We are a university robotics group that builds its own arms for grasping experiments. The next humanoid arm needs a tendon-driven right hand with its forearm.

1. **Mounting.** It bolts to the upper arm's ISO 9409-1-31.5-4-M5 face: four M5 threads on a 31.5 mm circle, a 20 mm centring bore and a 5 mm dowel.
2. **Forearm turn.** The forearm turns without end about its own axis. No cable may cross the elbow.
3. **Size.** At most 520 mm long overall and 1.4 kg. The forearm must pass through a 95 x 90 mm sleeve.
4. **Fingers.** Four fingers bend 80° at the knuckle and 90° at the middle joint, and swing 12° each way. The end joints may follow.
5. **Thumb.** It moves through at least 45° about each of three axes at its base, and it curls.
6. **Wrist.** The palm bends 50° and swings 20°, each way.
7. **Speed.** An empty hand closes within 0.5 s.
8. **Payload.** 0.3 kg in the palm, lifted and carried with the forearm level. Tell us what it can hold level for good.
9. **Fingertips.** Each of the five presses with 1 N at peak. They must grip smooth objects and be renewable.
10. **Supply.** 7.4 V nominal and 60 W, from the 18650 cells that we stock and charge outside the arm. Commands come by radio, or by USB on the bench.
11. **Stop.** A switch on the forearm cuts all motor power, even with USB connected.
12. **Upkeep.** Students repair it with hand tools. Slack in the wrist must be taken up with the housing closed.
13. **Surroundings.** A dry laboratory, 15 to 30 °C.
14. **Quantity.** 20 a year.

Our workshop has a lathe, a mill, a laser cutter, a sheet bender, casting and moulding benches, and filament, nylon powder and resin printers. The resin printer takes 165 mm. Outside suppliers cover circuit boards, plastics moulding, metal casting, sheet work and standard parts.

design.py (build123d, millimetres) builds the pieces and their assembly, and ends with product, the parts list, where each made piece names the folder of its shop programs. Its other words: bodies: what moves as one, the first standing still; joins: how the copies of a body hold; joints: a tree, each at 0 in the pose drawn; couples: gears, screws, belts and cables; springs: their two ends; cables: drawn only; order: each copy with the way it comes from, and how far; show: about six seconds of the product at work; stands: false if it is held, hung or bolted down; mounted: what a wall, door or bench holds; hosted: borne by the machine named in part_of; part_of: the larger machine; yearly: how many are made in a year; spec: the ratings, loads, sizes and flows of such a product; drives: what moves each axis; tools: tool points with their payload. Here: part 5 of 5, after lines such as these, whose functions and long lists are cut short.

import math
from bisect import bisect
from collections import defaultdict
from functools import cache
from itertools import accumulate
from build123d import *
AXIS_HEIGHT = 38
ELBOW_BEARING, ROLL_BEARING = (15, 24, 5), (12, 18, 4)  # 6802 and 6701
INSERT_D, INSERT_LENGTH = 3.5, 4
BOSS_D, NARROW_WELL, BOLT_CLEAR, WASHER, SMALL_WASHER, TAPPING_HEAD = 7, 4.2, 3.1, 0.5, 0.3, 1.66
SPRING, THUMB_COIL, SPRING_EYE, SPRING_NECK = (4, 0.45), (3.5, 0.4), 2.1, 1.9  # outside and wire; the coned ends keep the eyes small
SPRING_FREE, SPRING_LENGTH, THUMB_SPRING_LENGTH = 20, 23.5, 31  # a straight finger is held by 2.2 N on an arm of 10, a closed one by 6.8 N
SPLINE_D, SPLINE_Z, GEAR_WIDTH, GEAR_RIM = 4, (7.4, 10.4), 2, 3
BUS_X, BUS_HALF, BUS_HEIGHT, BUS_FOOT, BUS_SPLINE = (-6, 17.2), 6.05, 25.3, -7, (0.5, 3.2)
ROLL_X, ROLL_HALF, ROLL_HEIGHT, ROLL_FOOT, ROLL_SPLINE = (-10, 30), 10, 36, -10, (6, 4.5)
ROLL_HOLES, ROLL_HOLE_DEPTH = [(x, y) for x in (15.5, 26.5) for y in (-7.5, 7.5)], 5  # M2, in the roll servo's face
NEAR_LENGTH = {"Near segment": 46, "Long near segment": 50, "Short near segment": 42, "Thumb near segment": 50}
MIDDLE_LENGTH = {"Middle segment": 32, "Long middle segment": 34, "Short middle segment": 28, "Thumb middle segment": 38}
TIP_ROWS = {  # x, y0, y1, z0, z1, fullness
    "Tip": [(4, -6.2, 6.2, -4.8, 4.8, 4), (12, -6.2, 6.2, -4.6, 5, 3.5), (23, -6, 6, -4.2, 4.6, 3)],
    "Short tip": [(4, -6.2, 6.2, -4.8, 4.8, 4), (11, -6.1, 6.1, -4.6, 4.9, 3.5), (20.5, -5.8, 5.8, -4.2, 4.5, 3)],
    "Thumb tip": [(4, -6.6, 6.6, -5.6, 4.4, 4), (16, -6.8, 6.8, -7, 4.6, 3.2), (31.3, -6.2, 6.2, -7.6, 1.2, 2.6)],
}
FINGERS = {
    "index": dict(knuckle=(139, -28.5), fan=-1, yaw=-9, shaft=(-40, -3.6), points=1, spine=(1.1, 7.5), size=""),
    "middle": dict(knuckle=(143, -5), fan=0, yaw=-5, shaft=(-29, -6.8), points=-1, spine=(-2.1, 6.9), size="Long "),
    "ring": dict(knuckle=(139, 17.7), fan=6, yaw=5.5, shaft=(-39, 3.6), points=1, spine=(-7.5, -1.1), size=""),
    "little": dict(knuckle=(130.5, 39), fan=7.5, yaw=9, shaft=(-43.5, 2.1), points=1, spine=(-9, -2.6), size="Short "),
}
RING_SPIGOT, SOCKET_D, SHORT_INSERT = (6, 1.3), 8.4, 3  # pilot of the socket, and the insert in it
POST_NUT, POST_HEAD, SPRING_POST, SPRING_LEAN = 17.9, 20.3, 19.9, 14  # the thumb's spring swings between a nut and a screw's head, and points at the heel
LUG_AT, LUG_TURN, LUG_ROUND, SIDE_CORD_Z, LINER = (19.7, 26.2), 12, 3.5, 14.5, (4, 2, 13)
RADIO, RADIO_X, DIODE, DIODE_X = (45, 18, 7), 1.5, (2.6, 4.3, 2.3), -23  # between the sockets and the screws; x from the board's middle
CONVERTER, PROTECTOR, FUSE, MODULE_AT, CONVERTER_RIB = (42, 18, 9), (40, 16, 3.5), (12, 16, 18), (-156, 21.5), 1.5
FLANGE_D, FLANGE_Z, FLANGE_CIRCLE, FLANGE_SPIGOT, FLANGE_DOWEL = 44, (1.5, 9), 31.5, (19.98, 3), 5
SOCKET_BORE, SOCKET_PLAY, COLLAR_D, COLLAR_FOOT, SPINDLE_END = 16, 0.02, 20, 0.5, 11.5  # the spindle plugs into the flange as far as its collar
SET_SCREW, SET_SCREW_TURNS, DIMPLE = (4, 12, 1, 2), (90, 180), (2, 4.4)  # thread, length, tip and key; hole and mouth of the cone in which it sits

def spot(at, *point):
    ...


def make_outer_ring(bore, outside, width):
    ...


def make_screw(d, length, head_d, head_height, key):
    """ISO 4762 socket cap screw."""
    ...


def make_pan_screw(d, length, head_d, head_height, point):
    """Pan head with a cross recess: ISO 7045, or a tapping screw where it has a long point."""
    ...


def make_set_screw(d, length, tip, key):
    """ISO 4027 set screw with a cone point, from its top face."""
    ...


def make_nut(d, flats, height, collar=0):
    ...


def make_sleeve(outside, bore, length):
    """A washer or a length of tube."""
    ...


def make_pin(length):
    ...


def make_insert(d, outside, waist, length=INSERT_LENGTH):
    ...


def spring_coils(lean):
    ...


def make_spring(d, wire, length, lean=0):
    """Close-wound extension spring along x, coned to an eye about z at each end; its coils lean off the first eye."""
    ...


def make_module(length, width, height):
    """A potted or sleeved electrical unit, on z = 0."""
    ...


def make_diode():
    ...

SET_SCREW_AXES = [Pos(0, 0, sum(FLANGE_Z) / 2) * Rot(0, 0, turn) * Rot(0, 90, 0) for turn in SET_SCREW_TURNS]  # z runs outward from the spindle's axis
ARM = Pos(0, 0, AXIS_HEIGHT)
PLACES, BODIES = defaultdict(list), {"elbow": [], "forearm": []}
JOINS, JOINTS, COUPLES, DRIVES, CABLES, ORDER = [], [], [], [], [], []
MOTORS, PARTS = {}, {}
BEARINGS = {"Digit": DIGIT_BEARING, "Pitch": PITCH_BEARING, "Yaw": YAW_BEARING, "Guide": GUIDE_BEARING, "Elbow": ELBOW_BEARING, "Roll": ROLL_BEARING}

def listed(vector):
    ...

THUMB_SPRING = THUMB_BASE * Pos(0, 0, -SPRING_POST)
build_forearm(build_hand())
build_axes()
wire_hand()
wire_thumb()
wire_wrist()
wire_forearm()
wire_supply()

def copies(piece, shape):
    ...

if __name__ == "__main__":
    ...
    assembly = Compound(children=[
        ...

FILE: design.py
        *copies("Roll bearing outer ring", make_outer_ring(*ROLL_BEARING)),  # Roll bearing outer ring
        *copies("Return spring", make_spring(*SPRING, SPRING_LENGTH)),  # Return spring
        *copies("Thumb spring", make_spring(*THUMB_COIL, THUMB_SPRING_LENGTH, SPRING_LEAN)),  # Thumb spring
        *copies("Cord liner", make_sleeve(*LINER)),  # Cord liner
        *copies("Converter", make_module(*CONVERTER)),  # Converter
        *copies("Protection board", make_module(*PROTECTOR)),  # Protection board
        *copies("Fuse holder", make_module(*FUSE)),  # Fuse holder
        *copies("Radio module", make_module(*RADIO)),  # Radio module
        *copies("Diode", make_diode()),  # Diode
        *copies("Insert M2", make_insert(2, INSERT_D, 2.8)),  # Insert M2
        *copies("Short insert M2", make_insert(2, INSERT_D, 0, SHORT_INSERT)),  # Short insert M2
        *copies("Insert M3", make_insert(3, 4, 0)),  # Insert M3
        *copies("Horn screw", make_pan_screw(2, 5, 4, 1.6, 0.24)),  # Horn screw
        *copies("Set screw M4x12", make_set_screw(*SET_SCREW)),  # Set screw M4x12
        *copies("Washer M2", make_sleeve(5, 2.2, SMALL_WASHER)),  # Washer M2
        *copies("Washer M3", make_sleeve(7, 3.2, WASHER)),  # Washer M3
        *copies("Locknut M3", make_nut(3, 5.5, 2.4, 1.6)),  # Locknut M3
        *copies("Nut M2", make_nut(2, 4, 1.6)),  # Nut M2

        *copies("Nut M4", make_nut(4, 7, 3.2)),  # Nut M4
        *copies("Screw M2x4", make_screw(2, 4, 3.8, 2, 1.5)),  # Screw M2x4
        *copies("Screw M2x6", make_screw(2, 6, 3.8, 2, 1.5)),  # Screw M2x6
        *copies("Screw M2x8", make_screw(2, 8, 3.8, 2, 1.5)),  # Screw M2x8
        *copies("Screw M2x10", make_screw(2, 10, 3.8, 2, 1.5)),  # Screw M2x10
        *copies("Screw M2x14", make_screw(2, 14, 3.8, 2, 1.5)),  # Screw M2x14
        *copies("Screw M2x25", make_screw(2, 25, 3.8, 2, 1.5)),  # Screw M2x25
        *copies("Screw M3x8", make_screw(3, 8, 5.5, 3, 2.5)),  # Screw M3x8
        *copies("Screw M3x10", make_screw(3, 10, 5.5, 3, 2.5)),  # Screw M3x10
        *copies("Screw M4x35", make_screw(4, 35, 7, 4, 3)),  # Screw M4x35
        *copies("Screw M5x8", make_screw(5, 8, 8.5, 5, 4)),  # Screw M5x8
        *copies("Bolt M3x60", make_screw(3, 60, 5.5, 3, 2.5)),  # Bolt M3x60
        *copies("Bolt M3x70", make_screw(3, 70, 5.5, 3, 2.5)),  # Bolt M3x70
        *copies("Tapping screw 2x4", make_pan_screw(2, 4, 3.8, TAPPING_HEAD, 1.6)),  # Tapping screw 2x4
        *copies("Tapping screw 2x5", make_pan_screw(2, 5, 3.8, TAPPING_HEAD, 1.6)),  # Tapping screw 2x5
        *copies("Tapping screw 2x6", make_pan_screw(2, 6, 3.8, TAPPING_HEAD, 1.6)),  # Tapping screw 2x6
        *copies("Tapping screw 2x8", make_pan_screw(2, 8, 3.8, TAPPING_HEAD, 1.6)),  # Tapping screw 2x8
        *copies("Pin 6", make_pin(6)),  # Pin 6
        *copies("Pin 8", make_pin(8)),  # Pin 8
        *copies("Pin 10", make_pin(10)),  # Pin 10
        *copies("Pin 12", make_pin(12)),  # Pin 12
        *copies("Pin 16", make_pin(16)),  # Pin 16
    ])

BLUE, LILAC, BLACK, MILKY, CLEAR = "#6a9db2 plastic", "#b4a2bc plastic", "#1d1d1f plastic", "#c9c5ba plastic", "#ebe4d4 clear"
PRINTS = {
    BLUE: [*NEAR_LENGTH, *MIDDLE_LENGTH, *TIP_ROWS, "Knuckle cross", "Knuckle cap", "Index section", "Middle section", "Ring section", "Little section",
           "Back of hand", "Thumb ring", "Thumb pitch piece", "Palm spool", "Spacer"],
    LILAC: ["Palm wrist plate", "Back wrist plate", "Wrist middle", "Far wrist body", "Far wrist cap", "Thumb hanger"],
    BLACK: ["Chassis", "Lower insert", "Thumb socket", "Thumb spool"],
    MILKY: ["Middle insert", "Top insert", "Rear deck", "Tube hanger", "Rear tube hanger", "Idler ring", "Large idler ring", "Cam spool", "Wrist pulley"],
    CLEAR: ["Rear body", "Front cover", "Rear cover", "Battery lid"],
}


def made(piece, material, finish):
    return {"folder": piece.lower().replace(" ", "_"), "material": material, "finish": finish}


def tapped(d, pitch, top, depth, places=(Location(),)):
    return [{"male": False, "d": d, "pitch": pitch, "from": listed(spot(at, 0, 0, top)), "to": listed(spot(at, 0, 0, top - depth))} for at in places]


def unit(name, material, finish, grams, **more):
    return {"bought": name, "material": material, "finish": finish, "grams": grams, **more}


SLIM_SERVO = "EMAX ES3352 micro servo 6 V 0.27 N m"
WRIST_SERVO_NAME = "Feetech SCS2332 bus servo 6 V 0.44 N m"
ROLL_SERVO_NAME = "Feetech STS standard-size bus servo 6 V 1.5 N m with absolute magnetic encoder over 360 degrees"
SPRING_NAME = "extension spring {} x {} of music wire, coned to its eyes, body {} free, {} N + {} N/mm"
BEARING_NAMES = {"Digit": ("MR106", 0.8), "Pitch": ("693", 0.8), "Yaw": ("6702", 3.3), "Guide": ("692", 0.35), "Elbow": ("6802", 7), "Roll": ("6701", 2.9)}  # type and grams
PINCH = {"index yaw": 6, "index pitch": 43, "index curl": 39, "thumb yaw": 18, "thumb roll": -4, "thumb pitch": 22, "thumb curl": -17}

product = {
    "name": "DexHand V1 tendon-driven right hand with forearm",
    "yearly": 20,
    "pieces": {
        **{piece: made(piece, "resin", finish) for finish, pieces in PRINTS.items() for piece in pieces},
        **{f"{tip} cap": made(f"{tip} cap", "silicone", "#dfe2e8 rubber") for tip in TIP_ROWS},
        "Elbow flange": {**made("Elbow flange", "aluminium 6061-T6", "aluminium"), "threads": tapped(SET_SCREW[0], 0.7, FLANGE_D / 2, (FLANGE_D - SOCKET_BORE) / 2, SET_SCREW_AXES)},
        "Elbow spindle": made("Elbow spindle", "aluminium 6061-T6", "aluminium"),
        "Control board": made("Control board", "FR4", "#5b7a99 plastic"),
        **{f"{kind} bearing {ring} ring": unit(f"ball bearing {name} {' x '.join(map(str, BEARINGS[kind]))}", "bearing steel 100Cr6", "steel", round(grams * share, 2))
           for kind, (name, grams) in BEARING_NAMES.items() for ring, share in (("inner", 0.3), ("outer", 0.7))},
        "Slim servo": unit(SLIM_SERVO, "ABS", "black plastic", 11.6),
        "Slim servo shaft": unit(SLIM_SERVO, "brass C360", "brass", 0.8, threads=tapped(2, 0.4, SPLINE_Z[1], 5)),
        "Wrist servo": unit(WRIST_SERVO_NAME, "aluminium 6061-T6", "#7a3a44 paint", 19),
        "Wrist servo shaft": unit(WRIST_SERVO_NAME, "brass C360", "brass", 1, threads=tapped(2, 0.4, BUS_SPLINE[1], 5)),
        "Roll servo": unit(ROLL_SERVO_NAME, "ABS", "black plastic", 52, threads=tapped(2, 0.4, 0, ROLL_HOLE_DEPTH, [Pos(*at) for at in ROLL_HOLES])),
        "Roll servo shaft": unit(ROLL_SERVO_NAME, "brass C360", "brass", 3, threads=tapped(3, 0.5, ROLL_SPLINE[1], 5)),
        "Palm horn": unit("round servo horn 20 mm, splined", "PA6", "white plastic", 0.5),
        "Cam horn": unit("round servo horn 20 mm, splined, trimmed to a sector and drilled", "PA6", "white plastic", 0.3),
        "Thumb horn": unit("round servo horn 16 mm, splined", "PA6", "white plastic", 0.35),
        "Cross horn": unit("cross servo horn 23 mm, splined", "PA6", "white plastic", 0.4),
        "Return spring": unit(SPRING_NAME.format(*SPRING, SPRING_FREE, 1.5, 0.2), "spring steel", "steel", 0.65),
        "Thumb spring": unit(SPRING_NAME.format(*THUMB_COIL, SPRING_FREE, 1.1, 0.17), "spring steel", "steel", 0.5),
        "Spline coupler": unit("servo spline coupler, hexagon 8 x 8", "brass C360", "brass", 2.4),
        "Snap ring": unit("snap ring for shafts SW 12", "spring steel", "blackened steel", 0.4),
        "Servo socket": unit("JST PH socket B3B-PH-K-S, 2 A", "PA6", "white plastic", 0.2),
        "Servo plug": unit("JST PH plug PHR-3 with crimp contacts, 2 A", "PA6", "white plastic", 0.2),
        "Insulator": unit("self-adhesive insulating disc 4.5 x 0.5", "PVC", "black plastic", 0.01),
        "Cord liner": unit("PTFE tube 4 x 2", "PTFE", "white plastic", 0.27),
        "Insert M2": unit("knurled brass insert M2 x 4 x 3.5", "brass C360", "brass", 0.2, threads=tapped(2, 0.4, 0, INSERT_LENGTH)),
        "Short insert M2": unit("knurled brass insert M2 x 3 x 3.5", "brass C360", "brass", 0.15, threads=tapped(2, 0.4, 0, SHORT_INSERT)),
        "Insert M3": {"bought": "INSERT M3x4"},
        "Horn screw": {"bought": "ISO7045 M2x5", "finish": "blackened steel"},
        **{f"Screw {size}": {"bought": f"ISO4762 {size}", "finish": "blackened steel"} for size in ("M2x4", "M2x6", "M2x8", "M2x10", "M2x14", "M2x25", "M3x8", "M3x10")},
        "Screw M4x35": {"bought": "ISO4762 M4x35", "finish": "stainless steel"},
        "Screw M5x8": {"bought": "ISO4762 M5x8", "finish": "blackened steel", "hosted": True},  # they go into the upper arm's flange
        "Set screw M4x12": unit("ISO 4027 cone point set screw M4x12", "alloy steel 42CrMo4", "blackened steel", 0.9,
                                threads=[{"male": True, "d": SET_SCREW[0], "pitch": 0.7, "from": [0, 0, 0], "to": [0, 0, (SET_SCREW[0] - SET_SCREW[2]) / 2 - SET_SCREW[1]]}]),
        **{f"Bolt {size}": {"bought": f"ISO4762 {size}", "finish": "blackened steel"} for size in ("M3x60", "M3x70")},
        **{f"Tapping screw 2x{length}": {"bought": f"TAPPING 2x{length}", "finish": "blackened steel"} for length in (4, 6, 8)},
        "Tapping screw 2x5": {"bought": "TAPPING 2x5", "finish": "stainless steel"},
        **{f"Pin {length}": {"bought": f"ISO2338 2x{length}"} for length in (6, 8, 10, 12, 16)},
        "Washer M2": {"bought": "ISO7089 M2"},
        "Washer M3": {"bought": "ISO7089 M3"},
        "Locknut M3": {"bought": "ISO10511 M3"},
        "Nut M2": {"bought": "ISO4032 M2", "finish": "blackened steel"},
        "Nut M4": {"bought": "ISO4032 M4"},
        "Cell": {"bought": "CELL 18650", "grams": 45},
        "Cell holder": unit("18650 cell holder with spring contacts, 15 A", "PA6", "black plastic", 8),
        "Converter": unit("synchronous step-down converter (UBEC) 6 V 10 A, 15 A peak, input 5 to 12 V, dropout 0.3 V, with thermal cut-out", "ABS", "white plastic", 18),
        "Protection board": unit("2S lithium protection and balance board 20 A with thermistor", "FR4", "#8f9aa3 plastic", 4),
        "Fuse holder": unit("mini blade fuse 10 A in holder", "PA6", "black plastic", 6),
        "Radio module": unit("radio module with USB, 16 pulse lines and a serial bus, VIN from 5 V, 45 x 18", "FR4", "#2f4a3c plastic", 6),
        "Diode": unit("Schottky diode 1 A 40 V, SMA", "ABS", "black plastic", 0.1),
        "Switch": {"bought": "SWITCH rocker", "finish": "white plastic"},
    },
    "bodies": BODIES,
    "joins": JOINS,
    "joints": sorted(JOINTS, key=lambda joint: joint["name"].endswith("spool")),
    "couples": COUPLES,
    "drives": DRIVES,
    # The return cord ties the spring's far eye to the thumb; over all of pitch and curl its coils are 21 to 48 long, at 1.3 to 5.9 N.
    "springs": [{"copy": "Thumb spring-1", "from": ["thumb ring", listed(spot(ARM * THUMB_SPRING, 0, 0, 0))],
                 "to": ["thumb near", listed(spot(ARM * THUMB_SPRING * spring_coils(SPRING_LEAN), THUMB_SPRING_LENGTH + SPRING_NECK, 0, 0))]}],
    # Held level, the empty hand asks 0.34 of the wrist servos' stall torque, which they hold for good; with its payload it asks 0.63,
    # which is for lifting and carrying, and the servos' own overload guard eases off before they overheat.
    "tools": [{"on": PARTS["middle"]["section"], "at": [115, -5, AXIS_HEIGHT + 30], "payload_kg": 0.3}],
    # Rails: two 18650 cells in series (7.4 V) > protection board (20 A) > 10 A fuse > 15 A rocker switch in the flank, which is the stop > converter
    # (6 V, 10 A, 15 A peak) > terminal J20 of the control board, with 990 uF. With every servo stalled (12 A) the pack sags to 5.8 V, and the
    # rail follows it to 5.5 V: the servos work from 4.8 V, and the radio module's VIN (0.1 A) from 5 V. VIN is fed through the Schottky
    # diode D1 (0.3 V), so a USB lead keeps the module alive but cannot feed the servos: with the switch off, their rail is dead.
    # Sixteen slim servos (0.5 A each at stall) hang on sockets J1 to J16, each with a pulse line of the module and a resettable fuse of 0.75 A;
    # the two wrist servos (1.2 A) and the roll servo (1.5 A) on J17 to J19, which share its serial bus and have fuses of 1.5 A.
    # Each servo holds its own driver and potentiometer, the roll servo an encoder; a thermistor watches the warmer cell. The cells are changed
    # under the lid, and an angled USB plug reaches the module through the cover's opening. There are no brakes or fans.
    "cables": CABLES,
    "order": ORDER,
    "show": [
        {"move": {"forearm roll": 30, "wrist pitch": 8, "thumb yaw": -25, "thumb roll": 10, "thumb curl": -15}, "seconds": 0.8},
        {"move": {**{f"{finger} {joint}": angle for finger in FINGERS for joint, angle in (("pitch", 60), ("curl", 80))},
                  **{f"{finger} yaw": -0.6 * sizes["yaw"] for finger, sizes in FINGERS.items()}, "wrist pitch": 20}, "seconds": 1.3},
        {"move": {"wrist yaw": 18, "forearm roll": -30}, "seconds": 0.9},
        {"move": {**{f"{finger} {joint}": 0 for finger in FINGERS for joint in ("yaw", "pitch", "curl")}, "wrist yaw": -12, "wrist pitch": 5}, "seconds": 1.1},
        {"move": {**PINCH, "wrist yaw": 0, "forearm roll": 0}, "seconds": 1.2},
        {"move": {**dict.fromkeys(PINCH, 0), "wrist pitch": 0}, "seconds": 1},
    ],
    "stands": False,
    "mounted": ["Elbow flange-1"],
    "part_of": "humanoid robot arm",
    "spec": {"size": [470, None, None], "grams": 1050, "volts": 7.4, "watts": 60, "mates": [["Elbow flange-1", "PCD 31.5"]]},
}
